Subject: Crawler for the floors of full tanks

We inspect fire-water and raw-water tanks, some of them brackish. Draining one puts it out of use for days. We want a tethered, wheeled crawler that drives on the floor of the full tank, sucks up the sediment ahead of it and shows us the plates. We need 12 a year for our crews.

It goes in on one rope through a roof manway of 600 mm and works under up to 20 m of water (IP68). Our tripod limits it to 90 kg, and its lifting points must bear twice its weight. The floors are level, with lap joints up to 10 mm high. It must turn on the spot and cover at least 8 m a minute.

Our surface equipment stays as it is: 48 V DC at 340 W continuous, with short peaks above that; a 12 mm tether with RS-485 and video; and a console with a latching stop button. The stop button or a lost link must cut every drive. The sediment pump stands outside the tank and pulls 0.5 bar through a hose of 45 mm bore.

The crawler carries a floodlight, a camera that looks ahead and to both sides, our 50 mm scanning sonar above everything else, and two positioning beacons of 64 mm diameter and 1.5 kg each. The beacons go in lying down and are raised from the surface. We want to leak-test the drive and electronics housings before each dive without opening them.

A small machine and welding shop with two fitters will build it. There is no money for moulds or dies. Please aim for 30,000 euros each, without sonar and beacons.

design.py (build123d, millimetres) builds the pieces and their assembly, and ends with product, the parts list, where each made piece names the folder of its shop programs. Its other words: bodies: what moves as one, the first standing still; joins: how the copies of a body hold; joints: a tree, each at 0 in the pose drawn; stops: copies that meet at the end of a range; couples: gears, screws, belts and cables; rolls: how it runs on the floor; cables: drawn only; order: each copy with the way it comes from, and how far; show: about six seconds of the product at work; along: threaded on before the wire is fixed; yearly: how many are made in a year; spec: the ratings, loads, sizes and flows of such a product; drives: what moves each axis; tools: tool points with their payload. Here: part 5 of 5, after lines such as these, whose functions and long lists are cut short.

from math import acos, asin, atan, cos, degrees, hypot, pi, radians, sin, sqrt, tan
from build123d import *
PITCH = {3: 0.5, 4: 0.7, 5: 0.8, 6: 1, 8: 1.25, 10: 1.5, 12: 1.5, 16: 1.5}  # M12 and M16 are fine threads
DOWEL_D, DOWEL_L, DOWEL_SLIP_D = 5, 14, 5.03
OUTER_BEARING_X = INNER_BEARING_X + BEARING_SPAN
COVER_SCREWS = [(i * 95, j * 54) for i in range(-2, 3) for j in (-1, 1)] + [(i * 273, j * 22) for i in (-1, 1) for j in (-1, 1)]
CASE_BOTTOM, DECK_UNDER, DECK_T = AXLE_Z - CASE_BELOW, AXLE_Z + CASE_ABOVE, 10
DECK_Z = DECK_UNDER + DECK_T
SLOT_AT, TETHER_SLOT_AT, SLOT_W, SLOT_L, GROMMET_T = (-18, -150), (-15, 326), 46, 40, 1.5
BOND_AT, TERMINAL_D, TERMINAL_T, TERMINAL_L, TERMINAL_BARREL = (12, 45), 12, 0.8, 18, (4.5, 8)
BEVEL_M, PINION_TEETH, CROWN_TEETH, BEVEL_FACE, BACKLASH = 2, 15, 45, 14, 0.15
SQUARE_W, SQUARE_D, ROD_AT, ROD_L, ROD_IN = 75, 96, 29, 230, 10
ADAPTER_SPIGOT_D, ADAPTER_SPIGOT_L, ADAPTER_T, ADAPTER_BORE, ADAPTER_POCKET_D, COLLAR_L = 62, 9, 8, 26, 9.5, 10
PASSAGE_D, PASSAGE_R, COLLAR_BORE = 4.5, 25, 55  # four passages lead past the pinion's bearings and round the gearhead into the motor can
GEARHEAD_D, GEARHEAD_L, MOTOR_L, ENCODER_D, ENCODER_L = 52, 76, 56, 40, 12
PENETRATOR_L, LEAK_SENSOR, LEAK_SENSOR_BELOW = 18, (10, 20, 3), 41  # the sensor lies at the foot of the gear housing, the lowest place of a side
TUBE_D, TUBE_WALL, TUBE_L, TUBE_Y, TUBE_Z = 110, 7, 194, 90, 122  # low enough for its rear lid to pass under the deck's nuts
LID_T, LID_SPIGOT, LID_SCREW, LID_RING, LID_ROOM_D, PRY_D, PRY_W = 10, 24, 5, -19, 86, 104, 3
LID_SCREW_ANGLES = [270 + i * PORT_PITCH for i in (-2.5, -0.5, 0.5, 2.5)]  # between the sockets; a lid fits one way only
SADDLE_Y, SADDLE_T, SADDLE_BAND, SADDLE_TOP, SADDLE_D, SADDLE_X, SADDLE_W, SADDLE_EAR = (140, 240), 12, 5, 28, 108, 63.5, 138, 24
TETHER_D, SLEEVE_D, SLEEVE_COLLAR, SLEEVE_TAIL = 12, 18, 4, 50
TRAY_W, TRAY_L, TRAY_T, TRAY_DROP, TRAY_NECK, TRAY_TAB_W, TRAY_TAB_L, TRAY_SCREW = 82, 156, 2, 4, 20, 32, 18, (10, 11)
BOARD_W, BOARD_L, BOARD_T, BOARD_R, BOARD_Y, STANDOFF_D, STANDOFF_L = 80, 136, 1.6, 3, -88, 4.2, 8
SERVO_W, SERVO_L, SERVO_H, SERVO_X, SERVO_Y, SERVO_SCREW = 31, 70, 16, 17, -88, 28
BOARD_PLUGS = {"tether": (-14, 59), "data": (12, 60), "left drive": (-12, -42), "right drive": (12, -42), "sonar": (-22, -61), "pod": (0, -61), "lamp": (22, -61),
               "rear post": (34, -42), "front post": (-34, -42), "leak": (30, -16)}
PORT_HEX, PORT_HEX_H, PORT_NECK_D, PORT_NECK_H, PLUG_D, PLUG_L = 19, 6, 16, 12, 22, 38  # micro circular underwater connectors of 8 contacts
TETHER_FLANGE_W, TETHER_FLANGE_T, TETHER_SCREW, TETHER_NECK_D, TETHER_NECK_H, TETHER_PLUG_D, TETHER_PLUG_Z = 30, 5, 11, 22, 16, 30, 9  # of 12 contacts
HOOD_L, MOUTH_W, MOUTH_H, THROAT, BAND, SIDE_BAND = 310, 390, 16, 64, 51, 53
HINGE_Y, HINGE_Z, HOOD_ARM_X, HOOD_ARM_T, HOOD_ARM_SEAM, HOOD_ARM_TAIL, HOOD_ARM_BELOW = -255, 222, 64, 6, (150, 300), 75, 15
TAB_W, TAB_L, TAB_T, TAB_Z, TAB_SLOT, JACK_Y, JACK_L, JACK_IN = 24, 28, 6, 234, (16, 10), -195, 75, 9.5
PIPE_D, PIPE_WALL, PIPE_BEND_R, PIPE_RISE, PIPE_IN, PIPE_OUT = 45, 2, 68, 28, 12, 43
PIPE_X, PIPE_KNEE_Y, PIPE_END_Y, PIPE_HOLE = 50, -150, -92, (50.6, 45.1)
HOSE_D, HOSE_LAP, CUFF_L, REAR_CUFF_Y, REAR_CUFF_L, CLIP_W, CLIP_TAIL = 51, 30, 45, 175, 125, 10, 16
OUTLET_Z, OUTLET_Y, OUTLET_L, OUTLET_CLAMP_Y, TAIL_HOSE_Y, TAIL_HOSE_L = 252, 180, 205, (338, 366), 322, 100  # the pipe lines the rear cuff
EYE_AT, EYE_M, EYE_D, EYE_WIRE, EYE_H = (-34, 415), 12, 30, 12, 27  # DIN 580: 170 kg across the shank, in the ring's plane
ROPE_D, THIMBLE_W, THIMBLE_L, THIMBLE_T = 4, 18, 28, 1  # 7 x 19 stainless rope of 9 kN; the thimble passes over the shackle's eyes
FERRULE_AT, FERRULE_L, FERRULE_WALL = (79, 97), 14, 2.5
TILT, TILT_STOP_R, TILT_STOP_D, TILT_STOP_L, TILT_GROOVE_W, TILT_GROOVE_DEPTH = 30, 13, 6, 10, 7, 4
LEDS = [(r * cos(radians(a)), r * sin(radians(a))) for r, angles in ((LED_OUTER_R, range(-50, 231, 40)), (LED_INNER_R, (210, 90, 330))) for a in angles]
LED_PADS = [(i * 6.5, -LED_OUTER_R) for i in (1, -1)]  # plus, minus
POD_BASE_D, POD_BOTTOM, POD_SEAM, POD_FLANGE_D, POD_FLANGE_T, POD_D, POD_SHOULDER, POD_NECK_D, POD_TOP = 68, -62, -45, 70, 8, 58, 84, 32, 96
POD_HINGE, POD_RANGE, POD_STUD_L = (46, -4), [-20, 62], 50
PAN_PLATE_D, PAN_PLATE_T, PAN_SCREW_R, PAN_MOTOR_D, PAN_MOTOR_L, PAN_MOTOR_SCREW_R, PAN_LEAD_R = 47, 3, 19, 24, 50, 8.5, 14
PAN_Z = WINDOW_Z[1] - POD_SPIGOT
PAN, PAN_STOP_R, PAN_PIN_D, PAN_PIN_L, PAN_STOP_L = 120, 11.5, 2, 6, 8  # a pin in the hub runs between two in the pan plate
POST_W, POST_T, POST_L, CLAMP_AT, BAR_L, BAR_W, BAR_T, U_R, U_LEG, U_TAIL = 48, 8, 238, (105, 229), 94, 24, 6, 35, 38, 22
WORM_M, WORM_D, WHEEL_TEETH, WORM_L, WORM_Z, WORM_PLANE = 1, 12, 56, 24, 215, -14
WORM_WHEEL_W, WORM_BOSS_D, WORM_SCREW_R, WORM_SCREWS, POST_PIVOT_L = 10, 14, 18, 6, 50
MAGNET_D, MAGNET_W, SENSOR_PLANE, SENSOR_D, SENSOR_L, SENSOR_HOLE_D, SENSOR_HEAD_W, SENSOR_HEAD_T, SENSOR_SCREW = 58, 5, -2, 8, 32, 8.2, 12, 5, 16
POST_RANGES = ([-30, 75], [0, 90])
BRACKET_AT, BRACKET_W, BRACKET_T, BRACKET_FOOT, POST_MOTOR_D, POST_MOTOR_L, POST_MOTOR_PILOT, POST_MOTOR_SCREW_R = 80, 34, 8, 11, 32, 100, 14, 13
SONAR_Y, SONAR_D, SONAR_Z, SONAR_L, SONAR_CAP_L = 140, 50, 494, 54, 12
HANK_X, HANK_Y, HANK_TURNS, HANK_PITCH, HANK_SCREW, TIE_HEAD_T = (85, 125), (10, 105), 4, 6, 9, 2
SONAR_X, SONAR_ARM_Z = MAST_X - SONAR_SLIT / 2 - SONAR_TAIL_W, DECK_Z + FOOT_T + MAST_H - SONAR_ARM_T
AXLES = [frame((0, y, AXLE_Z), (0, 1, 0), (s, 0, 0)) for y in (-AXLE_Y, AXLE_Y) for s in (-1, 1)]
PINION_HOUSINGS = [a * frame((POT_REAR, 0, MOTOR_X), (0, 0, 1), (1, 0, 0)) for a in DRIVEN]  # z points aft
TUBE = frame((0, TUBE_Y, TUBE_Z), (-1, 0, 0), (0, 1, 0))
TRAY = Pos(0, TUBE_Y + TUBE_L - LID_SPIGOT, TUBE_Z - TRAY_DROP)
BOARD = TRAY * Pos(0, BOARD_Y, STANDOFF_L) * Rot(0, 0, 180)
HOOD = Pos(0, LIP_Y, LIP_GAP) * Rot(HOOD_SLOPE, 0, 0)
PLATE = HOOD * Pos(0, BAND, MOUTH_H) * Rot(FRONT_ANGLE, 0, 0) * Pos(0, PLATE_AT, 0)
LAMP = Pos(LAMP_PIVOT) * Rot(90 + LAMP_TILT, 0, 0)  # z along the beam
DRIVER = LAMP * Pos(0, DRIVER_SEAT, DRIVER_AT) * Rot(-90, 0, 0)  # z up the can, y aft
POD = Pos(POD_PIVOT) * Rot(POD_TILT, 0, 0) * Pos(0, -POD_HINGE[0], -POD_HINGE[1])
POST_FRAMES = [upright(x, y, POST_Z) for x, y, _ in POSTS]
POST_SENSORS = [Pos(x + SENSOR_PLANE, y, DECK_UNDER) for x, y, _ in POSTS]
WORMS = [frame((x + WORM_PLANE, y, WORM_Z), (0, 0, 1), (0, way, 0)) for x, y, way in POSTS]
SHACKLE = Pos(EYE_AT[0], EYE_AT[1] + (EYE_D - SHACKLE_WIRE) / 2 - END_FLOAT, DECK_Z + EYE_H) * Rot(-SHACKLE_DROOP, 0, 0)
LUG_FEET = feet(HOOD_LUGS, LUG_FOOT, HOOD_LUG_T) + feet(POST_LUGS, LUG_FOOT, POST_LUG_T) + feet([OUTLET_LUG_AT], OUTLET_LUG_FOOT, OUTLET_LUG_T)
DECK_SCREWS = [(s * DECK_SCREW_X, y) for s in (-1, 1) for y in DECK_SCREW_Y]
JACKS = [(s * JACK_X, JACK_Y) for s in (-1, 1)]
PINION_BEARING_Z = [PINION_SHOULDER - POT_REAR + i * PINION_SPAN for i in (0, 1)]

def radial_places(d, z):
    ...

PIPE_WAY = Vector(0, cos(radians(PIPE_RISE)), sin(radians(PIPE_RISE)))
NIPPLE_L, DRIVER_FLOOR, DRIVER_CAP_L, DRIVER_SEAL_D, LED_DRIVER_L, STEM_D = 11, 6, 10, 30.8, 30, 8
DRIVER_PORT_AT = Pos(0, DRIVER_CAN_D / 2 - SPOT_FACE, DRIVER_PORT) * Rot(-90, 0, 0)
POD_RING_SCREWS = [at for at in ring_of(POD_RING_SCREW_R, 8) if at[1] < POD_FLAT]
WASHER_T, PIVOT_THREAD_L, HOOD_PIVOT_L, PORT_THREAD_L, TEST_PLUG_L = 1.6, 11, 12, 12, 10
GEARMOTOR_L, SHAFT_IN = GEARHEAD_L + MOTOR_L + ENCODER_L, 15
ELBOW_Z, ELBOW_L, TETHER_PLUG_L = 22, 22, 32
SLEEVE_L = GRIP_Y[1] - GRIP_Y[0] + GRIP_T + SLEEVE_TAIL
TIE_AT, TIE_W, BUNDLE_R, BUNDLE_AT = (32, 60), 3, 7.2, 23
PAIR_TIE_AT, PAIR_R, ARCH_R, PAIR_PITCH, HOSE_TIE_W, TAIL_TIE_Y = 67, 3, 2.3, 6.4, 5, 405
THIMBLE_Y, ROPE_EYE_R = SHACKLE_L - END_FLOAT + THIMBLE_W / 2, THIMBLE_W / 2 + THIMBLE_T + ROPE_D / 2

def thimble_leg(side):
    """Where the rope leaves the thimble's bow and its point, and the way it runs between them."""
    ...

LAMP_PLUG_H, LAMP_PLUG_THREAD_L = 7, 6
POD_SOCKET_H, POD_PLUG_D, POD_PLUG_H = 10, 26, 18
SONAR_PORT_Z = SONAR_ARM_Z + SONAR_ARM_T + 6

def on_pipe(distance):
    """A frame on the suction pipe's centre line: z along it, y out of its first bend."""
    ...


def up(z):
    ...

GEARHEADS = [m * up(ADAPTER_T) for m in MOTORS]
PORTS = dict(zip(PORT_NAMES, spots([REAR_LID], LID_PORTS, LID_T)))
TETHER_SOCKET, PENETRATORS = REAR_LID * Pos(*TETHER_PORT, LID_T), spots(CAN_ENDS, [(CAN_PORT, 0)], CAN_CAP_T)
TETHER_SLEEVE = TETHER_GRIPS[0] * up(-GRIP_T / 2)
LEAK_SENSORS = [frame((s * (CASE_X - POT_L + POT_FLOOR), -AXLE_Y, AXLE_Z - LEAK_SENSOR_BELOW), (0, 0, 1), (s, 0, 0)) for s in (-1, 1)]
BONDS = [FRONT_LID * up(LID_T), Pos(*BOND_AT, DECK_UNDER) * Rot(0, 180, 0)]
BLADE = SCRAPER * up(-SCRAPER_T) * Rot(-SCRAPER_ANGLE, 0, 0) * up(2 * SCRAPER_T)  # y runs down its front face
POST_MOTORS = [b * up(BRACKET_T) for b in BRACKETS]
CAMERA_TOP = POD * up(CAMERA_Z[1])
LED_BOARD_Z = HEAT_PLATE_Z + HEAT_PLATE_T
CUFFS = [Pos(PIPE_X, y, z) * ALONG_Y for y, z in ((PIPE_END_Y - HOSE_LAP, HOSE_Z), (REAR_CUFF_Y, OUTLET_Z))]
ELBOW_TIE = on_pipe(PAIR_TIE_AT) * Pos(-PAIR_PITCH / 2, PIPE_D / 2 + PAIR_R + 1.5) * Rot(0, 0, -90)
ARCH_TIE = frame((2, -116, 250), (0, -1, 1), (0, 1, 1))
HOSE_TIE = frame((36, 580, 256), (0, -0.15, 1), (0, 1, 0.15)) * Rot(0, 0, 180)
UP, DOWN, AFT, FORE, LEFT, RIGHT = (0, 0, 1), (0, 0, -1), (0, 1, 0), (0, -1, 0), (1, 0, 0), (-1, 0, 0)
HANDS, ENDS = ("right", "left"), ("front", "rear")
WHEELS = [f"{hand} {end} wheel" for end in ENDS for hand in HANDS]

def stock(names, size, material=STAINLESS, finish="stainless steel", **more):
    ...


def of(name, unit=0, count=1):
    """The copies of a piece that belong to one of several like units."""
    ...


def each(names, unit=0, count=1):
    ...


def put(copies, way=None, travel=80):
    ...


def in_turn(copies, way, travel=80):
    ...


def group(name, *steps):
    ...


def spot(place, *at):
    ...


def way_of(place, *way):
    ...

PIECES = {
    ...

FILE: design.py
    **{name: piece for names, size in (
        ("Camera screw", "ISO10642 M3x6"), ("Cover screw, Block screw, Strut screw, Post screw", "ISO10642 M4x16"), ("Strut foot screw", "ISO10642 M4x30"),
        ("Carrier screw, Hub screw", "ISO10642 M5x16"), ("Deck screw, Lug screw, Cradle screw", "ISO10642 M5x20"),
        ("Anode screw", "ISO10642 M6x20"), ("Axle screw", "ISO10642 M8x20"), ("Cross member screw", "ISO10642 M8x25"),
        ("Board screw, Servo screw", "ISO4762 M3x6"), ("Pan plate screw, LED board screw, Socket screw", "ISO4762 M3x10"), ("Post motor screw", "ISO4762 M3x12"),
        ("Tray screw", "ISO4762 M4x10"), ("Hub cap screw", "ISO4762 M4x12"), ("Sonar clamp screw", "ISO4762 M4x20"),
        ("Gearhead screw, Sonar arm screw", "ISO4762 M5x16"), ("Shoe screw", "ISO4762 M5x20"), ("Saddle screw", "ISO4762 M5x70"), ("Tether screw", "ISO4762 M5x50"),
        ("Foot screw", "ISO4762 M6x16"), ("Flange screw", "ISO4762 M6x20"), ("Wheel stud", "ISO4762 M6x25"),
        ("Pan motor screw, Pod ring screw", "ISO7380 M3x6"), ("Worm wheel screw", "ISO7380 M3x10"), ("Lid screw, Tie screw", "ISO7380 M4x10"), ("Sensor screw", "ISO7380 M4x12"),
        ("Vent screw", "ISO7380 M5x12"), ("Scraper bolt", "ISO7380 M5x20"),
        ("Bonding screw", "ISO7380 M6x10"), ("Scraper screw, Plate screw", "ISO7380 M6x12"), ("Tilt pivot", "ISO7380 M6x16"),
        ("Camera set screw", "ISO4026 M3x3"), ("Coupling screw", "ISO4026 M4x6"), ("Tilt stop", f"ISO4026 M{TILT_STOP_D}x{TILT_STOP_L}"),
        ("Tie rod", f"ROD M5x{ROD_L}"), ("Pod stud", f"ROD M6x{POD_STUD_L}"), ("Setting stud", f"ROD M8x{JACK_L}"),
        ("Tie rod nut, Scraper nut", "ISO7040 M5"), ("Wheel nut, U-bolt nut, Hose U-bolt nut, Pivot nut, Pod nut", "ISO7040 M6"), ("Setting nut, Lift stop nut", "ISO7040 M8"),
        ("U-bolt thin nut, Hood pivot nut", "ISO4035 M6"), ("Jam nut", "ISO4032 M8"), ("Pivot washer", "ISO7089 M6"), ("Standoff", f"STANDOFF M3x{STANDOFF_L}"),
        ("Eye nut", f"ISO4032 M{EYE_M}"), ("Eye washer", f"ISO7089 M{EYE_M}"), ("Pan pin", f"ISO2338 {PAN_PIN_D}x{PAN_PIN_L}"), ("Pan stop", f"ISO2338 {PAN_PIN_D}x{PAN_STOP_L}"),
        ("Cover dowel, Housing dowel, Post stop pin", f"ISO2338 {DOWEL_D}x{DOWEL_L}")) for name, piece in stock(names, size).items()},
}

AXLE_NAMES = [*of("Drive axle", 0, 2), *of("Idler axle", 0, 2)]
HOOD_SHELL = each("Hood back, Hood right side, Hood left side, Hood front, Hood top, Suction pipe")
ARM_NAMES, STOP_LUGS = each("Lamp arm, Middle arm") + of("Pod arm", 0, 2), each("Front stop lug, Rear stop lug")
BODIES = {
    "frame": [],
    **{name: [AXLE_NAMES[i], *of("Bearing inner ring", i, 2), *each("Sprocket, Sprocket key, Axle washer, Axle screw, Hub, Hub washer, Hub screw, Wheel centre, Tread, Hub cap", i),
              *each("Wheel stud, Wheel nut", i, 4), *of("Hub cap screw", i, 3), *(each("Crown gear, Crown key", i) if i < 2 else [])] for i, name in enumerate(WHEELS)},
    **{f"{hand} pinion": [*each("Gearmotor shaft, Bevel pinion, Pinion key, Pinion circlip", i), *of("Pinion bearing inner ring", i, 2)] for i, hand in enumerate(HANDS)},
    **{f"{hand} setting nut": of("Setting nut", i) for i, hand in enumerate(HANDS)},
    "hood": [*HOOD_SHELL, *each("Hood vane, Hood arm, Hood tab, Hood pivot, Hood pivot nut, Cable tie, Tilt stop", 0, 2), *each("Front cuff, Hose clip, Lamp plate, Elbow tie"),
             *ARM_NAMES, *each("Weld nut, Plate screw", 0, 4)],
    "lamp": [*each("Lamp body, Lamp bezel, Lamp gasket, Lamp glass, Heat plate, LED board, Driver can, Driver can ring, Driver cap, Driver cap ring, LED driver, Lamp connector, Lead bush"),
             *of("Lens", 0, len(LEDS)), *of("LED board screw", 0, 3), *each("Tilt pivot, Friction washer, Tilt disc spring", 0, 2)],
    "pod": [*each("Pod head, Pod base, Pod window, Vent seal, Vent screw, Pod socket, Pod plug, Pan plate, Pan motor, Pod ring, Pod strut, Pod stud"), "Lead bush-2",
            *each("Friction washer, Tilt disc spring", 1, 2), *each("Window ring, Strut screw, Strut foot screw, Pod nut, Pan plate screw, Pan motor screw, Pan stop", 0, 2),
            *of("Pod ring screw", 0, len(POD_RING_SCREWS))],
    "camera": [*each("Camera, Camera hub, Camera set screw, Pan motor shaft, Pan pin"), *of("Camera screw", 0, 2)],
    **{f"{end} post": [*each("Post, Worm wheel, Clutch hub, Clutch plate, Post magnet, Post stop pin, Post washer", i), *each("Clamp bar, U-bolt", i, 2), *of("Post screw", i, 3),
                       *each("U-bolt thin nut, U-bolt nut", i, 4), *each("Worm wheel screw, Clutch washer, Clutch sleeve nut, Clutch disc spring", i, WORM_SCREWS)]
       for i, end in enumerate(ENDS)},
    **{f"{end} worm": [*each("Worm, Coupling, Post motor shaft", i), *each("Coupling screw, Thrust washer", i, 2)] for i, end in enumerate(ENDS)},
    "shackle": each("Shackle, Shackle pin, Thimble") + of("Ferrule", 0, 2),
}

JOINS = [
    *[[ring, AXLE_NAMES[i], "press"] for i in range(4) for ring in of("Bearing inner ring", i, 2)],
    *[[ring, f"Bevel pinion-{i + 1}", "press"] for i in range(2) for ring in of("Pinion bearing inner ring", i, 2)],
    *[[lip, f"Bearing carrier-{i + 1}", "press"] for i in range(4) for lip in of("Lip seal", i, 2) + of("V-ring", i)],
    *[[f"Post stop pin-{i}", f"Post-{i}", "press"] for i in (1, 2)],
    *[[pin, "Pan plate-1", "press"] for pin in of("Pan stop", 0, 2)], ["Pan pin-1", "Camera hub-1", "press"],
    *[[pin, f"Side case-{i + 1}", "press"] for i in range(2) for pin in each("Cover dowel, Housing dowel", i, 2)],
    *[[bush, seat_in, "press"] for bush, seat_in in zip(of("Bush", 0, 6), of("Hood lug", 0, 2) + of("Worm block", 0, 4))],
    *[[standoff, "Tray-1", "press"] for standoff in of("Standoff", 0, 6)],
    # TIG seams
    *[[nut, "Hood front-1", "weld"] for nut in of("Weld nut", 0, 4)],
    *[[side, sheet, "weld"] for side in each("Hood right side, Hood left side") for sheet in each("Hood back, Hood front")],
    *[["Hood top-1", other, "weld"] for other in HOOD_SHELL if other != "Hood top-1"],
    *[[vane, "Hood back-1", "weld"] for vane in of("Hood vane", 0, 2)],
    *[[f"Hood arm-{i}", other, "weld"] for i in (1, 2) for other in ("Hood back-1", f"Hood tab-{i}")],
    *[[arm, "Lamp plate-1", "weld"] for arm in ARM_NAMES],
    *[[bar, f"Post-{i + 1}", "weld"] for i in range(2) for bar in of("Clamp bar", i, 2)],
    ["Mast-1", "Mast foot-1", "weld"], ["Outlet lug-1", "Outlet pipe-1", "weld"],
    *[[lens, "LED board-1", "glue"] for lens in of("Lens", 0, len(LEDS))],
    *[[f"{part}-{i}", f"{base}-{i}", "glue"] for part, base in (("Leak sensor", "Gear housing"), ("Post magnet", "Clutch hub")) for i in (1, 2)],
    ["Thimble-1", "Shackle-1", "linked"],
    ["Lead bush-1", "Heat plate-1", "press"], ["Lead bush-2", "Pan plate-1", "press"],
    ["Sonar-1", "Sonar arm-1", "clamp"], *[["Tether sleeve-1", cap, "clamp"] for cap in of("Tether cap", 0, 2)],
    *[[tie, "Suction pipe-1", "tie"] for tie in of("Cable tie", 0, 2)],
    *[["Front cuff-1", other, "clamp"] for other in ("Suction pipe-1", "Hose clip-1")],
    *[["Rear cuff-1", other, "clamp"] for other in ("Outlet pipe-1", "Hose clip-2")],
    *[["Tail hose-1", other, "clamp"] for other in ("Outlet pipe-1", "Hose clip-3")], ["Tail tie-1", "Tail hose-1", "tie"],
]


def hinge(name, on, at, axis, **more):
    return {"name": name, "type": "hinge", "on": on, "moves": name, "at": list(at), "axis": list(axis), **more}


HOOD_RANGE, SETTING_TURN, NUT_OFF = [-2.4, 10], 800, 7200

JOINTS = [
    *[hinge(name, "frame", spot(a, 0, 0, OUTER_BEARING_X), LEFT) for name, a in zip(WHEELS, AXLES)],
    *[hinge(f"{hand} pinion", "frame", spot(g), AFT) for hand, g in zip(HANDS, GEARHEADS)],
    *[{"name": f"{hand} setting nut", "type": "screw", "on": "frame", "moves": f"{hand} setting nut", "at": [*at, TAB_Z + TAB_T], "axis": UP, "pitch": PITCH[8],
       "range": [0, NUT_OFF], "comes_out": True, "holds_by": [f"Setting nut-{i + 1}", f"Setting stud-{i + 1}"]} for i, (hand, at) in enumerate(zip(HANDS, JACKS))],
    # The hood's weight holds its tabs up against the setting nuts, which set the lip above the floor's laps; a gentle slope lifts it.
    hinge("hood", "frame", (0, HINGE_Y, HINGE_Z), RIGHT, range=HOOD_RANGE, after={f"{hand} setting nut": SETTING_TURN for hand in HANDS}, holds_by="load"),
    hinge("lamp", "hood", spot(LAMP), RIGHT, range=[-TILT, TILT], holds_by=["Friction washer-1", "Lamp arm-1"]),
    hinge("pod", "hood", spot(POD, 0, *POD_HINGE), RIGHT, range=POD_RANGE, holds_by=["Friction washer-3", "Pod arm-1"]),
    hinge("camera", "pod", spot(POD, 0, 0, PAN_Z), way_of(POD, *UP), range=[-PAN, PAN]),
    hinge("front post", "frame", spot(POST_FRAMES[0]), RIGHT, range=POST_RANGES[0], after={"rear post": POST_RANGES[1][1]}),
    hinge("rear post", "frame", spot(POST_FRAMES[1]), RIGHT, range=POST_RANGES[1]),
    *[hinge(f"{end} worm", "frame", spot(w), AFT) for end, w in zip(ENDS, WORMS)],
    hinge("shackle", "frame", spot(SHACKLE), LEFT, slack=True),
]
COUPLES = [
    *[{"follows": f"{hand} pinion", "drive": f"{hand} front wheel", "ratio": way * CROWN_TEETH / PINION_TEETH, "between": each("Bevel pinion, Crown gear", i)}
      for i, (hand, way) in enumerate(zip(HANDS, (1, -1)))],
    *[{"follows": f"{hand} rear wheel", "drive": f"{hand} front wheel", "between": [f"Sprocket-{i + 3}", f"Sprocket-{i + 1}"], "belt": f"Chain-{i + 1}"} for i, hand in enumerate(HANDS)],
    *[{"follows": f"{end} worm", "drive": f"{end} post", "ratio": WHEEL_TEETH, "between": each("Worm, Worm wheel", i)} for i, end in enumerate(ENDS)],
]


def side_steps(i):
    """One side case with its axles, chain, cover and drive unit."""
    hand, out, inward = HANDS[i], (RIGHT, LEFT)[i], (LEFT, RIGHT)[i]
    steps, pinion_bearing = [], "Pinion bearing inner ring, Pinion bearing outer ring"
    for k in (i, i + 2):
        outer, inner = [[f"Bearing inner ring-{n}", f"Bearing outer ring-{n}"] for n in (2 * k + 1, 2 * k + 2)]
        steps += [
            group(f"{WHEELS[k]} axle", put(AXLE_NAMES[k]), put(outer, inward, 120), put(of("Sprocket key", k), AFT, 20), put(of("Sprocket", k), inward, 100), put(inner, inward, 70)),
            group(f"{WHEELS[k]} carrier", put(of("Bearing carrier", k)), *in_turn(of("Lip seal", k, 2) + of("V-ring", k), out, 25))]
    return [
        *steps,
        group(f"{hand} cover", put(of("Side cover", i)), put([f"Carrier ring-{k + 1}" for k in (i, i + 2)], out, 10), *[put(f"@{WHEELS[k]} carrier", out, 20) for k in (i, i + 2)],
              put(of("Carrier screw", i, 6) + of("Carrier screw", i + 2, 6), inward, 25)),
        group(f"{hand} motor cap", put(of("Motor cap", i)), put(f"Motor tube ring-{2 * i + 2}", FORE, 15), put(of("Cable penetrator", i), AFT, 20)),
        group(f"{hand} gearmotor", put(each("Gearmotor, Gearmotor shaft", i)), put(of("Pinion key", i), inward, 6)),
        group(f"{hand} motor", put(of("Motor adapter", i)), put(of("Adapter ring", i), FORE, 15), put(f"Motor tube ring-{2 * i + 1}", AFT, 15),
              put(f"@{hand} gearmotor", AFT, 50), put(of("Gearhead screw", i, 4), FORE, 35)),
        group(f"{hand} pinion", put(of("Bevel pinion", i)), put(each(pinion_bearing, 2 * i), AFT, 55)),
        group(f"{hand} pinion housing", put(of("Pinion housing", i)), put(of("Adapter ring", i + 2), FORE, 20), put(f"@{hand} pinion", FORE, 55),
              put(each(pinion_bearing, 2 * i + 1), AFT, 35), {"put": of("Pinion circlip", i), "in_place": "opened"}),
        group(f"{hand} drive", put(of("Gear housing", i)), put(of("Leak sensor", i), out, 80), put(f"@{hand} pinion housing", AFT, 40), put(f"@{hand} motor", AFT, 50),
              put(of("Motor tube", i), AFT, 170), put(f"@{hand} motor cap", AFT, 20), put(of("Tie rod", i, 4), AFT, ROD_L + 10), put(of("Tie rod nut", i, 4), AFT, 15),
              put(of("Gear housing ring", i), out, 10)),
        group(f"{hand} axle cap", put(of("Axle cap", i)), put(of("Axle cap ring", i), out, 10)),
        group(f"{hand} side", put(of("Side case", i)), put(of("Cover dowel", i, 2), out, 20), put(of("Housing dowel", i, 2), inward, 20), put(of("Test plug", i), DOWN, 20),
              put(of("Chain shoe", i, 2), out, 40), put(of("Shoe plate", i, 2), out, 40), put(of("Shoe screw", i, 4), out, 50),
              *[put(f"@{WHEELS[k]} axle", out, 90) for k in (i, i + 2)], {"put": of("Chain", i), "in_place": "wound"},
              put(of("Case cord", i), out, 10), put(f"@{hand} cover", out, 70), put(of("Cover screw", i, len(COVER_SCREWS)), out, 25),
              put(of("Crown key", i), AFT, 10), put(of("Crown gear", i), inward, 40), put([f"Axle washer-{k + 1}" for k in (i, i + 2)], inward, 20),
              put([f"Axle screw-{k + 1}" for k in (i, i + 2)], inward, 30), put(f"@{hand} drive", inward, 50), put(f"@{hand} axle cap", inward, 20),
              put(of("Flange screw", i, 4) + of("Flange screw", i + 2, 4), inward, 90))]


def wheel_steps(k):
    name, out, inward = WHEELS[k], (RIGHT, LEFT)[k % 2], (LEFT, RIGHT)[k % 2]
    return [
        group(f"{name} hub", put(of("Hub", k)), put(of("Wheel stud", k, 4), inward, 30)),
        put(f"@{name} hub", out, 30), *in_turn(each("Hub washer, Hub screw", k), out, 25), put(each("Wheel centre, Tread", k), out, 70),
        put(of("Wheel nut", k, 4), out, 30), put(of("Hub cap", k), out, 30), put(of("Hub cap screw", k, 3), out, 35)]


def post_groups(i):
    end, toward, away = ENDS[i], (AFT, FORE)[i], (FORE, AFT)[i]
    return [
        *[group(f"{end} block {n}", put(f"Worm block-{2 * i + n}"), put(f"Bush-{2 * i + n + 2}", way, 15)) for n, way in ((1, away), (2, toward))],
        group(f"{end} post motor", put(of("Motor bracket", i)), put(each("Post motor, Post motor shaft", i), toward, 30), put(of("Post motor screw", i, 2), away, 30)),
        group(f"{end} worm", put(of("Worm", i)), put(f"Thrust washer-{2 * i + 1}", toward, 50), put(f"Thrust washer-{2 * i + 2}", away, 20),
              put(f"@{end} block 1", toward, 50), put(f"@{end} block 2", away, 20), put(of("Coupling", i), toward, 20), put(f"@{end} post motor", toward, 20), put(of("Coupling screw", i, 2), UP, 15)),
        *[group(f"U-bolt {n}", put(f"U-bolt-{n}"), put(of("U-bolt thin nut", n - 1, 2), LEFT, 40)) for n in (2 * i + 1, 2 * i + 2)],
        group(f"{end} clutch", put(of("Clutch hub", i)), put(of("Post magnet", i), LEFT, 10), *in_turn(each("Worm wheel, Clutch plate", i), RIGHT, 20),
              *[put(of(name, i, WORM_SCREWS), way, 25) for name, way in (("Clutch disc spring", LEFT), ("Clutch sleeve nut", LEFT), ("Clutch washer", RIGHT), ("Worm wheel screw", RIGHT))]),
        group(f"{end} post", put(of("Post", i)), put(of("Clamp bar", i, 2), RIGHT, 20), put(of("Post stop pin", i), LEFT, 20), put(f"@{end} clutch", RIGHT, 20), put(of("Post screw", i, 3), LEFT, 20),
              *[put(f"@U-bolt {n}", RIGHT, 40) for n in (2 * i + 1, 2 * i + 2)], put(of("U-bolt nut", i, 4), LEFT, 30), *in_turn([*of("Post washer", i), STOP_LUGS[i]], LEFT, 15),
              put(of("Post lug", i), RIGHT, 15), put(of("Post pivot", i), RIGHT, 70), *in_turn(each("Pivot washer, Pivot nut", i), LEFT, 15))]


HOOD_UP, HOOD_FRONT, PLATE_OUT = way_of(HOOD, 0, 1, 0), way_of(HOOD, 0, 0, 1), way_of(PLATE, 0, 0, 1)
BEAM, CAN_UP, POD_UP, POD_DOWN, POD_AFT = way_of(LAMP, *UP), way_of(DRIVER, *UP), way_of(POD, *UP), way_of(POD, *DOWN), way_of(POD, *AFT)
ORDER = [
    *side_steps(0), *side_steps(1),
    group("anodes", put("Cross member-2"), put(of("Anode", 0, 2), UP, 15), put(of("Anode screw", 0, 2), DOWN, 25)),
    put("@right side"), *in_turn(["Cross member-1", "@anodes"], DOWN, 30), put("@left side", LEFT, 60), put(of("Cross member screw", 0, 8), DOWN, 35),
    group("scraper", put("Scraper-1"), *in_turn(each("Scraper lip, Scraper bar"), way_of(BLADE, *UP), 15), put(of("Scraper bolt", 0, 4), way_of(BLADE, *UP), 25),
          put(of("Scraper nut", 0, 4), way_of(BLADE, *DOWN), 15)),
    put("@scraper", DOWN, 15), put(of("Scraper screw", 0, 3), DOWN, 20),
    group("tray", put("Tray-1"), put(of("Standoff", 0, 6), DOWN, 12)),
    group("rear lid", put("Rear lid-1"), put("Lid ring-2", FORE, 15), put([*of("Bulkhead connector", 0, len(PORTS)), "Tether socket-1", "Test plug-3"], AFT, 20),
          put(of("Socket screw", 0, 4), AFT, 25), put("@tray", FORE, 20), put(of("Tray screw", 0, 2), FORE, 20),
          put(of("Servo drive", 0, 2), DOWN, 25), put(of("Servo screw", 0, 4), UP, 15), put("Control board-1", UP, 20), put(of("Board screw", 0, 6), UP, 15)),
    group("front lid", put("Front lid-1"), put("Lid ring-1", AFT, 15), *in_turn(each("Bonding terminal, Bonding screw"), FORE, 15)),
    group("electronics", put("Electronics tube-1"), put("@rear lid", AFT, 190), put("@front lid", FORE, 30),
          *[put([f"Lid screw-{n + 1}", f"Lid screw-{n + 1 + len(LID_SCREW_ANGLES)}"], way_of(TUBE * p, *UP), 15) for n, p in enumerate(radial_places(TUBE_D, 0))]),
    *post_groups(0), *post_groups(1),
    *[group(f"{hand} hood lug", put(f"Hood lug-{i + 1}"), put(f"Bush-{i + 1}", (LEFT, RIGHT)[i], 15)) for i, hand in enumerate(HANDS)],
    group("outlet", put("Outlet pipe-1"), put("Outlet lug-1", AFT, 85), put("Tail hose-1", AFT, 70), put("Hose clip-3", AFT, 80)),
    group("deck", put("Deck-1"), put(of("Cradle", 0, 2), DOWN, 20), put(of("Cradle screw", 0, 4), UP, 25),
          put(of("Slot grommet", 0, 2), UP, 20), put(of("Pipe rest", 0, 2), UP, 20), put("@outlet", UP, 60),
          *[put(f"@{hand} hood lug", UP, 20) for hand in HANDS], *[put(f"@{end} {unit}", UP, 80) for end in ENDS for unit in ("worm", "post")],
          put(of("Lug screw", 0, len(LUG_FEET)), DOWN, 25), put(of("Block screw", 0, 12), DOWN, 25), put(of("Post sensor", 0, 2), DOWN, 40), put(of("Sensor screw", 0, 2), DOWN, 15),
          put(of("Eye bolt", 0, 2), UP, 30), put(of("Eye washer", 0, 2), DOWN, 20), put(of("Eye nut", 0, 2), DOWN, 20),
          put(of("Hose U-bolt", 0, 2), UP, 110), put(of("Hose U-bolt nut", 0, 4), DOWN, 20),
          put("@electronics", DOWN, 40), put(of("Saddle", 0, 2), DOWN, 120), put(of("Saddle screw", 0, 4), DOWN, 90), *in_turn(each("Bonding terminal, Bonding screw", 1), DOWN, 15)),
    put("@deck", UP, 150), put(of("Deck screw", 0, len(DECK_SCREWS)), UP, 25), put(of("Cable plug", 0, len(PORTS)), AFT, 20), put("Tether plug-1", AFT, 20),
    put(of("Tether block", 0, 2), UP, 50), put("Tether sleeve-1", UP, 50), put(of("Tether cap", 0, 2), UP, 50), put(of("Tether screw", 0, 4), UP, 60),
    group("mast", put("Mast foot-1"), put("Mast-1", UP, 20), put("Sonar arm-1", RIGHT, 20), put(of("Sonar arm screw", 0, 2), RIGHT, 25), put(each("Sonar, Sonar head"), UP, 40),
          put("Sonar clamp screw-1", RIGHT, 30)),
    put("@mast", UP, 20), put(of("Foot screw", 0, 2), UP, 20), put(of("Hank tie", 0, 2), UP, 20), put(of("Tie screw", 0, 2), UP, 40),
    group("hood front", put("Hood front-1"), put(of("Weld nut", 0, 4), [-v for v in PLATE_OUT], 10)),
    group("lamp bracket", put("Lamp plate-1"), put(ARM_NAMES, PLATE_OUT, 20)),
    group("hood", put("Hood back-1"), put(of("Hood vane", 0, 2), HOOD_FRONT, 20), put("Hood right side-1", RIGHT, 30), put("Hood left side-1", LEFT, 30), put("@hood front", HOOD_FRONT, 70),
          put("Hood top-1", HOOD_UP, 20), put("Suction pipe-1", PIPE_WAY, 30), *in_turn(each("Hood arm, Hood tab"), RIGHT, 60), *in_turn(each("Hood arm, Hood tab", 1), LEFT, 60),
          put("@lamp bracket", PLATE_OUT, 20), put(of("Plate screw", 0, 4), PLATE_OUT, 20)),
    *[group(f"{hand} stud", put(f"Setting stud-{i + 1}"), put(f"Jam nut-{i + 1}", DOWN, 25), put(f"Lift stop nut-{i + 1}", UP, 60)) for i, hand in enumerate(HANDS)],
    *[put(f"@{hand} stud", UP, 20) for hand in HANDS], put("@hood", UP, 150), put("Hood pivot-1", RIGHT, 30), put("Hood pivot-2", LEFT, 30),
    put("Hood pivot nut-1", LEFT, 10), put("Hood pivot nut-2", RIGHT, 10), put(of("Setting nut", 0, 2), UP, 30),
    group("LED board", put("LED board-1"), put(of("Lens", 0, len(LEDS)), BEAM, 15)),
    group("driver cap", put("Driver cap-1"), put("Driver cap ring-1", way_of(DRIVER, *DOWN), 35)),
    group("driver can", put("Driver can-1"), put("LED driver-1", CAN_UP, 70), put("Lamp connector-1", way_of(DRIVER, *AFT), 15), put("@driver cap", CAN_UP, 35)),
    group("heat plate", put("Heat plate-1"), put("Lead bush-1", way_of(LAMP, *DOWN), 8)),
    group("lamp", put("Lamp body-1"), put("Driver can ring-1", CAN_UP, 20), put("@driver can", CAN_UP, 25), put("@heat plate", BEAM, 35), put("@LED board", BEAM, 35),
          put(of("LED board screw", 0, 3), BEAM, 40), *in_turn(each("Lamp gasket, Lamp glass, Lamp bezel"), BEAM, 20)),
    put("@lamp", BEAM, 100), put(of("Friction washer", 0, 2), UP, 70), *in_turn(["Tilt disc spring-1", "Tilt pivot-1"], RIGHT, 25),
    *in_turn(["Tilt disc spring-2", "Tilt pivot-2", "Tilt stop-1"], LEFT, 25),
    group("pan unit", put("Pan plate-1"), put(["Lead bush-2", *of("Pan stop", 0, 2)], POD_DOWN, 8), put(each("Pan motor, Pan motor shaft"), POD_UP, 25), put(of("Pan motor screw", 0, 2), POD_DOWN, 20)),
    group("pod base", put("Pod base-1"), put("Window ring-1", POD_UP, 15), *in_turn(each("Vent seal, Vent screw"), POD_DOWN, 15)),
    group("camera hub", put("Camera hub-1"), put("Pan pin-1", POD_UP, 10)),
    group("camera", put("Camera-1"), put("@camera hub", POD_UP, 15), put(of("Camera screw", 0, 2), POD_UP, 15)),
    group("pod", put("Pod head-1"), put("Pod ring-1", POD_DOWN, 15), put(of("Pod ring screw", 0, len(POD_RING_SCREWS)), POD_DOWN, 15),
          put("Window ring-2", POD_DOWN, 15), put("Pod socket-1", POD_UP, 20), put("@pan unit", POD_DOWN, 60), put(of("Pan plate screw", 0, 2), POD_DOWN, 20),
          put("@camera", POD_DOWN, 20), put("Camera set screw-1", LEFT, 30), put("Pod window-1", POD_DOWN, 60), put("@pod base", POD_DOWN, 20),
          put("Pod strut-1", POD_AFT, 15), put(each("Strut screw, Strut foot screw", 0, 2), POD_AFT, 35), put("Pod plug-1", POD_UP, 15)),
    put("@pod", FORE, 100), put(of("Friction washer", 1, 2), UP, 40), put("Pod stud-1", LEFT, 50), *in_turn(["Tilt disc spring-3", "Pod nut-1"], RIGHT, 12),
    *in_turn(["Tilt disc spring-4", "Pod nut-2", "Tilt stop-2"], LEFT, 25),
    {"put": of("Cable tie", 0, 2) + each("Elbow tie, Arch tie, Tail tie, Hose tie"), "in_place": "tied"},
    *in_turn(["Front cuff-1", "Hose clip-1"], AFT, 40), group("rear cuff", put("Rear cuff-1"), put("Hose clip-2", AFT, 30)), {"put": ["@rear cuff"], "path": [[0, -200, 0], [0, 0, 350]]},
    group("rope eye", put("Shackle-1"), {"put": ["Thimble-1"], "along": "Shackle-1"}),
    put("@rope eye", AFT, 40), put("Shackle pin-1", RIGHT, 45), put(of("Ferrule", 0, 2), way_of(SHACKLE, *AFT), 40),
    *[step for k in range(4) for step in wheel_steps(k)],
]


def run(body, *points, on=Location()):
    """A cable's points on one body: x, y, z and, where it matters, the way it runs there."""
    return [(body, (on * Pos(*p[:3])).position, [Vector(way_of(on, *way)) for way in p[3:]]) for p in points]


def cable(d, *runs, finish="black rubber"):
    points, through = [p for r in runs for p in r], []
    for before, (body, at, ways), after in zip([points[0], *points], points, [*points[1:], points[-1]]):
        way = ways[0] if ways else after[1] - before[1]
        through.append([body, [round(v, 1) for v in at], [round(v, 3) for v in way.normalized()]])
    return {"d": d, "finish": finish, "through": through}


def into_socket(socket):
    """Through the rear lid to a socket's inner end."""
    return run("frame", (0, 0, -LID_T - LID_SPIGOT, UP), (0, 0, -PORT_THREAD_L, UP), on=socket)


def from_board(plug):
    return run("frame", (*BOARD_PLUGS[plug], BOARD_T, UP), on=BOARD)


def to_plug(name):
    """Aft past both cradles, then down in a slack loop and forward into the plug on the rear lid."""
    (x, loop_x, loop_z, bend), end = LANES[name], (PORTS[name] * up(PORT_HEX_H + PLUG_L)).position
    down = [(loop_x, loop_z - bend), (end.X, end.Z + bend)] if loop_z - end.Z > 3 * bend else [((loop_x + end.X) / 2, (loop_z + end.Z) / 2)]
    return run("frame", (x, SADDLE_Y[0] - SADDLE_T / 2, CRADLE_LANE_Z, AFT), (x, SADDLE_Y[1] + SADDLE_T / 2, CRADLE_LANE_Z, AFT), (loop_x, end.Y, loop_z, AFT),
               *[(at, end.Y + bend, z, DOWN) for at, z in down], (*end, FORE))


def under_deck(x, name):
    """Down through the deck's slot and aft over the motors."""
    return run("frame", (x, SLOT_AT[1] - 5, DECK_UNDER + 7, DOWN), (x, SLOT_AT[1] + 19, LANE_Z, AFT), (x, 10, LANE_Z, AFT), (x, TUBE_Y - 2 * LID_T, CRADLE_LANE_Z, AFT)) + to_plug(name)


def sensor_lead(i, side, *points):
    """From a post's sensor aft under the deck, and beside its motor's cable into the same plug."""
    beside = [(body, at + Vector(side * 4, 0, 0), ways) for body, at, ways in to_plug(f"{ENDS[i]} post")[2:]]
    return run("frame", (0, SENSOR_HEAD_W / 2, -SENSOR_HEAD_T / 2, AFT), on=POST_SENSORS[i]) + run("frame", *points) + beside


def leak_lead(i, x):
    """From the foot of the gear housing through the lowest passage, and along the gearmotor to the gland."""
    down = (-1, 1)[i]
    under = down * (GEARHEAD_D / 2 + 0.55)
    return (run("frame", (LEAK_SENSOR[0] / 2, -2 * x * down, 2, LEFT), on=LEAK_SENSORS[i]) + run("frame", (x, down * PASSAGE_R, PINION_BEARING_Z[0] - 2, UP), on=PINION_HOUSINGS[i])
            + run("frame", (x, under, -ADAPTER_T, UP), (x, under, GEARHEAD_L, UP), (x, down * (GEARHEAD_D / 2 - 1.5), GEARMOTOR_L, UP), on=GEARHEADS[i])
            + run("frame", (4.5 + x, down * 2, -PORT_THREAD_L, (0, -down * 2, 1)), on=PENETRATORS[i]))


def over_elbow(side):
    return [p for at in TIE_AT for p in run("hood", (side * PAIR_PITCH / 2, PIPE_D / 2 + PAIR_PITCH / 2, 0, UP), on=on_pipe(at))] + through_tie("hood", ELBOW_TIE, side > 0)


def through_tie(body, tie, second, way=UP):
    return run(body, (0, second * PAIR_PITCH, 0, way), on=tie)


def motor_lead(i):
    """A turn of slack behind the encoder lets the lead be plugged with the cap 80 mm off."""
    turn = [p for n in range(3) for p in run("frame", (0, 20, GEARMOTOR_L + 6 + 2.5 * n, LEFT), on=GEARHEADS[i] * Rot(0, 0, 180 - 90 * n))]
    return run("frame", (14, 0, GEARMOTOR_L, (0, -1, 0.7)), on=GEARHEADS[i]) + turn + run("frame", (0, 0, -PORT_THREAD_L, (0, -1, 1)), on=PENETRATORS[i])


def hank():
    """The sonar's spare cable, wound down to the deck beside the mast."""
    (inner, outer), (fore, aft), middle, bow = HANK_X, HANK_Y, sum(HANK_X) / 2, (HANK_X[1] - HANK_X[0]) / 2
    turn = [(inner, fore, FORE), (middle, fore - bow, LEFT), (outer, fore, AFT), (outer, aft, AFT), (middle, aft + bow, RIGHT), (inner, aft, FORE)]
    return run("frame", *[(x, y, DECK_Z + 3 + HANK_PITCH * (HANK_TURNS - i / len(turn)), way) for i, (x, y, way) in enumerate(turn * HANK_TURNS)])


def service_loop():
    """One slack turn of the camera's lead round its hub, which opens and closes as the camera pans."""
    radius, turns = PAN_LEAD_R + 1.5, (("pod", 40, 4.6), ("pod", -45, 4), ("camera", -160, 3.4), ("camera", -240, 3))
    return [p for body, angle, z in turns for p in run(body, (radius, 0, z, FORE), on=CAMERA_TOP * Rot(0, 0, angle))] + run("camera", (radius, 0, 0, DOWN), on=CAMERA_TOP * Rot(0, 0, 45))


LANE_Z, CRADLE_LANE_Z, LEAD_FINISH = 170, DECK_UNDER - 4.5, "grey plastic"
# Each cable's x beside the cradles; x, z and radius of its loop behind the lid
LANES = {"right drive": (-49, -48, 162, 22), "rear post": (-39, -37, 180, 16), "lamp": (-32, -24, 176, 19), "pod": (-25, -15, 180, 16),
         "front post": (25, 25, 173, 16), "sonar": (34, 35, 180, 16), "left drive": (49, 48, 162, 22)}
LAMP_BIGHT = [(-56, -400, 304), (-66, -388, 278), (-46, -372, 268), (-24, -366, 288), (-8, -338, 301)]
POD_BIGHT = [(72, -466, 316), (70, -444, 268), (48, -410, 252), (22, -378, 282), (6, -338, 301)]
SERVO_REAR = TRAY * Pos(0, SERVO_Y + SERVO_L / 2, -SERVO_H / 2)
HOSE_TRAIL = [(22, 735, 312), (70, 825, 432), (112, 858, 565), (145, 868, 720), (162, 868, 875)]
FERRULE_ENDS = (FERRULE_AT[0] - FERRULE_L / 2, FERRULE_AT[1] + FERRULE_L / 2 + ROPE_D)
ROPE_EYE = [(0, y, -ROPE_D / 2, FORE) for y in FERRULE_ENDS[::-1]] + [(*at, -way) for *ends, way in [thimble_leg(-1)] for at in ends[::-1]]
ROPE_EYE += [(0, THIMBLE_Y - ROPE_EYE_R, 0, UP)] + [(x, y, -z, (a, -b, c)) for x, y, z, (a, b, c) in ROPE_EYE[::-1]]

# Rails
#   48 V, 9 A peak   from the surface supply by two contacts a pole of the tether socket, and the 10 A fuse F1: 24 V converter, lamp, switch Q2
#   48 V, 7 A        switched by Q2, which ramps it up in 5 ms: both servo drives, each limited to 3.5 A, which gives the peak torque
#   24 V, 3 A        step-down converter on the control board: relay K1, sonar, stop loop, the three small converters
#   24 V, 2.4 A      switched by K1: the post and pan motor bridges, and the gate of Q2
#   12 V, 1 A        module on the control board: camera
#   3.3 V, 1 A       module on the control board: controller, RS-485, compass, pressure and damp sensor; it does not leave the housing
#   3.3 V, 1 A       a second, short-circuit-proof module: the post sensors and the pan encoder, each behind its own 0.125 A fuse, F5 to F7
# Loads and inputs; each cable has its own socket in the rear lid, and each line from a cable meets the controller through 33k, a capacitor and two clamp diodes
#   Wheel motors, 2.6 A, commutated from their encoders: servo drives, by the drive cables (three phases, encoder supply, return, A, B, leak sensor);
#   no brakes: the floor is level, and the drives hold the wheels
#   Leak sensors, one at the foot of each gear housing, into which that side's case and motor can drain: controller inputs, by the drive cables
#   Post motors, limited to 1.15 A: DRV8871 bridges, by the post cables
#   Post sensors, absolute: analogue inputs of the controller, by their own leads into the post cables' plugs. The posts need no homing;
#   the controller keeps them apart by these angles, and stops a motor whose post does not follow it
#   Pan motor, limited to 0.08 A, with encoder, and the camera: DRV8871 bridge, 12 V and the video pair, by the pod cable
#   After each start the controller zeroes the pan on its right stop
#   Lamp, 0.55 A, behind the 1 A fuse F2: 700 mA driver in its can, dimmed by the controller, by the lamp cable
#   Sonar, 0.2 A, behind the 0.5 A fuse F3: 24 V and the local RS-485 bus, by the sonar cable
#   Stop button, latching, on the surface console: its loop, behind the fuse F4, runs down the tether and feeds the servo drives' enable inputs and K1's coil,
#   so it cuts all five drives without the controller. The controller reads the loop and both switched rails back, keeps K1 open
#   until the operator resets it, and opens it too when the link is lost for 0.5 s.
# There is no fan: the water cools the housings.
CABLES = [
    # The hose leads to a pump outside the tank
    # The deck hose is corrugated and wire-reinforced; with the hood right up it hangs through the deck's window in two bends of 200 radius
    cable(HOSE_D, run("hood", (0, 0, CUFF_L, UP), on=CUFFS[0]), run("frame", (0, 0, 0, UP), on=CUFFS[1])),
    cable(HOSE_D, run("frame", (PIPE_X, TAIL_HOSE_Y + TAIL_HOSE_L, OUTLET_Z, AFT)), run("frame", (0, 0, 0, UP), on=HOSE_TIE), run("frame", *HOSE_TRAIL), finish="#8f4438 plastic"),
    # Tether and recovery rope
    cable(TETHER_D, run("frame", *[(0, y, TETHER_PLUG_Z + ELBOW_Z, AFT) for y in (ELBOW_L, ELBOW_L + 7)], on=TETHER_SOCKET),
          run("frame", (0, 0, -2 * TETHER_D, UP), (0, 0, SLEEVE_L, UP), on=TETHER_SLEEVE), run("frame", (0, (HOSE_D + TETHER_D) / 2, 0, UP), on=HOSE_TIE),
          run("frame", (0, 750, 282), *[(x + 8, y + 38, z - 6) for x, y, z in HOSE_TRAIL[1:]])),
    cable(ROPE_D, run("shackle", *ROPE_EYE, on=SHACKLE), run("frame", (EYE_AT[0], 600, 70), (-38, 740, ROPE_D / 2, AFT), (-45, 850, ROPE_D / 2, AFT)), finish="stainless steel"),
    # Deck cables; those of the lamp and the pod hang in a bight ahead of the hood's top, which pays out as they tilt down
    cable(6, run("lamp", (0, 0, LAMP_PLUG_H, UP), on=DRIVER * DRIVER_PORT_AT), run("hood", *LAMP_BIGHT), over_elbow(1),
          run("frame", (-10, -216, 282), (-24, -172, 236)), under_deck(-26, "lamp")),
    cable(5, run("pod", (0, POD_PLUG_D / 2 - 0.5, POD_TOP + POD_SOCKET_H + 13, AFT), on=POD), run("hood", *POD_BIGHT), over_elbow(-1),
          run("frame", (-3, -214, 287), (-16, -170, 238)), under_deck(-18, "pod")),
    cable(5, run("frame", (SONAR_X, SONAR_Y + SONAR_D / 2 + 8, SONAR_PORT_Z, AFT), (92, 222, 532), (90, 252, 482), (85, 220, 402), (80, 168, 352), (80, 104, 312), (84, 50, 268)),
          hank(), run("frame", (85, 12, 204, FORE), (85, -12, 226, UP), (62, -28, 258), (30, -72, 274)), through_tie("frame", ARCH_TIE, 1, DOWN), under_deck(-2, "sonar")),
    cable(5, run("frame", (0, 0, POST_MOTOR_L, UP), on=POST_MOTORS[0]), run("frame", (2, 156, 212, LEFT), (17, 140, 209, FORE), (17, 50, 214), (19, -10, 256), (22, -68, 274)),
          through_tie("frame", ARCH_TIE, 0, DOWN), under_deck(-10, "front post")),
    cable(5, run("frame", (0, 0, POST_MOTOR_L, UP), on=POST_MOTORS[1]), run("frame", (-68, -70, 204), (-42, -128, 221)), under_deck(-34, "rear post")),
    cable(2.5, sensor_lead(0, 1, (-6, 10, 178, AFT), (-6, TUBE_Y - 2 * LID_T, DECK_UNDER - 1.5, AFT), *[(29.5, y - SADDLE_T / 2, DECK_UNDER - 1.5, AFT) for y in SADDLE_Y])),
    cable(2.5, sensor_lead(1, -1, (-56, SADDLE_Y[1] - SADDLE_T, DECK_UNDER - SENSOR_HEAD_T / 2, AFT))),
    # The anodes' lead, from the front lid to the deck
    cable(2.5, *[run("frame", (0, TERMINAL_L, (TERMINAL_BARREL[0] + TERMINAL_T) / 2, way), on=bond) for bond, way in zip(BONDS, (AFT, FORE))]),
    *[cable(7, run("frame", (0, 0, PENETRATOR_L, UP), on=gland), run("frame", (s * 56, 104, 153, (-s * 0.2, 0, 1))), to_plug(f"{hand} drive")) for s, hand, gland in zip((-1, 1), HANDS, PENETRATORS)],
    # Leads in the electronics housing, which all stay with the rear lid, and in the motor cans
    *[cable(3, from_board(plug), run("frame", (x, 30, 30, FORE), on=BOARD), into_socket(TETHER_SOCKET * Pos(x / 2, 0)), finish=LEAD_FINISH) for plug, x in (("tether", -4), ("data", 4))],
    cable(2, from_board("sonar"), run("frame", (24, -15, 28), on=TRAY), into_socket(PORTS["sonar"]), finish=LEAD_FINISH),
    cable(3, from_board("rear post"), run("frame", (-31, -26, 28, AFT), on=TRAY), into_socket(PORTS["rear post"]), finish=LEAD_FINISH),
    cable(3, from_board("front post"), run("frame", (31, -27, 26, AFT), (28, -11, 8, DOWN), (27, -11, -13, DOWN), on=TRAY), into_socket(PORTS["front post"]), finish=LEAD_FINISH),
    cable(2, from_board("lamp"), run("frame", (-24, -17, 20, AFT), (-27, -9, 8, DOWN), (-27, -9, -15, DOWN), on=TRAY), into_socket(PORTS["lamp"]), finish=LEAD_FINISH),
    cable(3, from_board("pod"), run("frame", (-10, -19, 22, (-2, 1, 0)), (-20, -13, 8, DOWN), (-20, -14, -18, DOWN), (-10, -14, -33, (1, 0.2, -0.5)), on=TRAY), into_socket(PORTS["pod"]), finish=LEAD_FINISH),
    *[lead for s, hand in zip((-1, 1), HANDS) for lead in (
        cable(4, from_board(f"{hand} drive"), run("frame", (s * 28, -56, 25, (s, 0, 0)), (s * 44, -56, 4, DOWN), (s * 30, -38, -12, (-s, 0.5, 0)), on=TRAY),
              run("frame", (s * 10, 0, 0, FORE), on=SERVO_REAR), finish=LEAD_FINISH),
        cable(5, run("frame", (s * 24, 0, 3, AFT), on=SERVO_REAR), run("frame", (s * 37, -TRAY_NECK - 2, -4, AFT), on=TRAY),
              into_socket(PORTS[f"{hand} drive"]), finish=LEAD_FINISH),
        cable(1.2, from_board("leak"), run("frame", (-24 + 2 * s, -56, 32 + s, AFT), (s * 26, -28, 34, (s, 1, 0)), (s * 37, -12, 18), on=TRAY), into_socket(PORTS[f"{hand} drive"] * Pos(0, 3.5)), finish=LEAD_FINISH))],
    *[cable(4, motor_lead(i), finish=LEAD_FINISH) for i in range(2)],
    *[cable(1, leak_lead(i, x), finish=LEAD_FINISH) for i in range(2) for x in (-0.5, 0.5)],
    # Leads in the lamp and the pod
    *[cable(1.2, run("lamp", (x, 0, -LAMP_PLUG_THREAD_L, DOWN), on=DRIVER * DRIVER_PORT_AT), run("lamp", (x, 6, DRIVER_FLOOR + LED_DRIVER_L, DOWN), on=DRIVER), finish=LEAD_FINISH)
      for x in (-1.5, 0, 1.5)],
    *[cable(1, run("lamp", (s * 0.8, 0, DRIVER_FLOOR, DOWN), (s * 0.8, 0, -NIPPLE_L - 6, DOWN), on=DRIVER),
            run("lamp", (s * 0.8, y, -5, UP), (s * 0.8, y, LED_BOARD_Z + 3, UP), (x / 2 + s * 0.4, y, LED_BOARD_Z + 6.5, (s, 0, 0)), (x, y, LED_BOARD_Z + BOARD_T, DOWN), on=LAMP), finish=colour)
      for s, (x, y), colour in zip((1, -1), LED_PADS, ("red plastic", "black plastic"))],
    *[cable(1.5, run("pod", (x, 0, POD_TOP - PORT_THREAD_L, DOWN), (x, 0, PAN_Z + PAN_MOTOR_L, DOWN), on=POD), finish=LEAD_FINISH) for x in (-2, 2)],

    cable(1.5, run("pod", (0, 3, POD_TOP - PORT_THREAD_L, DOWN), (0, PAN_LEAD_R, PAN_Z + PAN_MOTOR_L - 6, DOWN), (0, PAN_LEAD_R, PAN_Z - PAN_PLATE_T, DOWN), on=POD),
          service_loop(), finish=LEAD_FINISH),
]

product = {
    "name": "Submersible tank-floor crawler",
    "yearly": 12,
    "pieces": PIECES,
    "bodies": BODIES,
    "joins": JOINS,
    "joints": JOINTS,
    "couples": COUPLES,
    "stops": [
        *[{"joint": "hood", "at": at, "between": ["Hood tab-1", nut]} for at, nut in zip(HOOD_RANGE, each("Setting nut, Lift stop nut"))],
        *[{"joint": "lamp", "at": at, "between": ["Lamp body-1", "Tilt stop-1"]} for at in (-TILT, TILT)],
        *[{"joint": "pod", "at": at, "between": ["Pod strut-1", "Tilt stop-2"]} for at in POD_RANGE],
        *[{"joint": "camera", "at": at, "between": ["Pan pin-1", pin]} for at, pin in zip((-PAN, PAN), of("Pan stop", 0, 2))],
        *[{"joint": f"{end} post", "at": at, "between": [f"Post stop pin-{i + 1}", STOP_LUGS[i]]} for i, end in enumerate(ENDS) for at in POST_RANGES[i]]],
    "rolls": {"along": FORE, "wheels": [[name, f"Tread-{i + 1}"] for i, name in enumerate(WHEELS)]},
    "drives": [
        *[{"joint": f"{hand} front wheel", "by": each("Gearmotor, Gearmotor shaft", i), "rated": 40, "peak": 65, "speed": 74} for i, hand in enumerate(HANDS)],
        *[{"joint": f"{end} post", "by": each("Post motor, Post motor shaft", i), "rated": 6.5, "peak": 8, "speed": 13} for i, end in enumerate(ENDS)],
        {"joint": "camera", "by": each("Pan motor, Pan motor shaft"), "rated": 0.2, "peak": 0.4, "speed": 60}],
    "tools": [{"on": f"Post-{i + 1}", "at": spot(p, 0, sum(CLAMP_AT) / 2, -U_LEG), "payload_kg": 1.5} for i, p in enumerate(POST_FRAMES)],
    "cables": CABLES,
    "order": ORDER,
    "show": [
        {"light": True, "seconds": 0.3},
        {"move": {"roll": 400, "camera": 70}, "seconds": 1.5},
        {"move": {"hood": 8, "lamp": -15, "pod": -10, "camera": -70}, "seconds": 1},
        {"move": {"rear post": 90, "roll": 200}, "seconds": 1.2},
        {"move": {"front post": 70, "roll": 0}, "seconds": 1},
        {"move": {"front post": 0, "hood": 0, "lamp": 0, "pod": 0, "camera": 0}, "seconds": 1},
        {"move": {"rear post": 0}, "seconds": 0.8}],
    "spec": {
        "grams": 72000,
        "volts": 48, "watts": 340, "ip": 68,
        # At twice its weight: hoisted on its rope alone, and set down level with two thirds on the front eye
        "loads": [{"on": "Eye bolt-1", "newtons": 1500, "way": AFT}, {"on": "Eye bolt-2", "newtons": 1000, "way": UP}],
        "flows": [{"of": "water", "bar": 0.5, "in": spot(HOOD, 0, 5, MOUTH_H / 2), "out": spot(CUFFS[0], 0, 0, CUFF_L - 5), "bore": 10},
                  {"of": "water", "bar": 0.5, "in": spot(CUFFS[1], 0, 0, 5), "out": [PIPE_X, TAIL_HOSE_Y + TAIL_HOSE_L - 5, OUTLET_Z], "bore": 40}]},
}
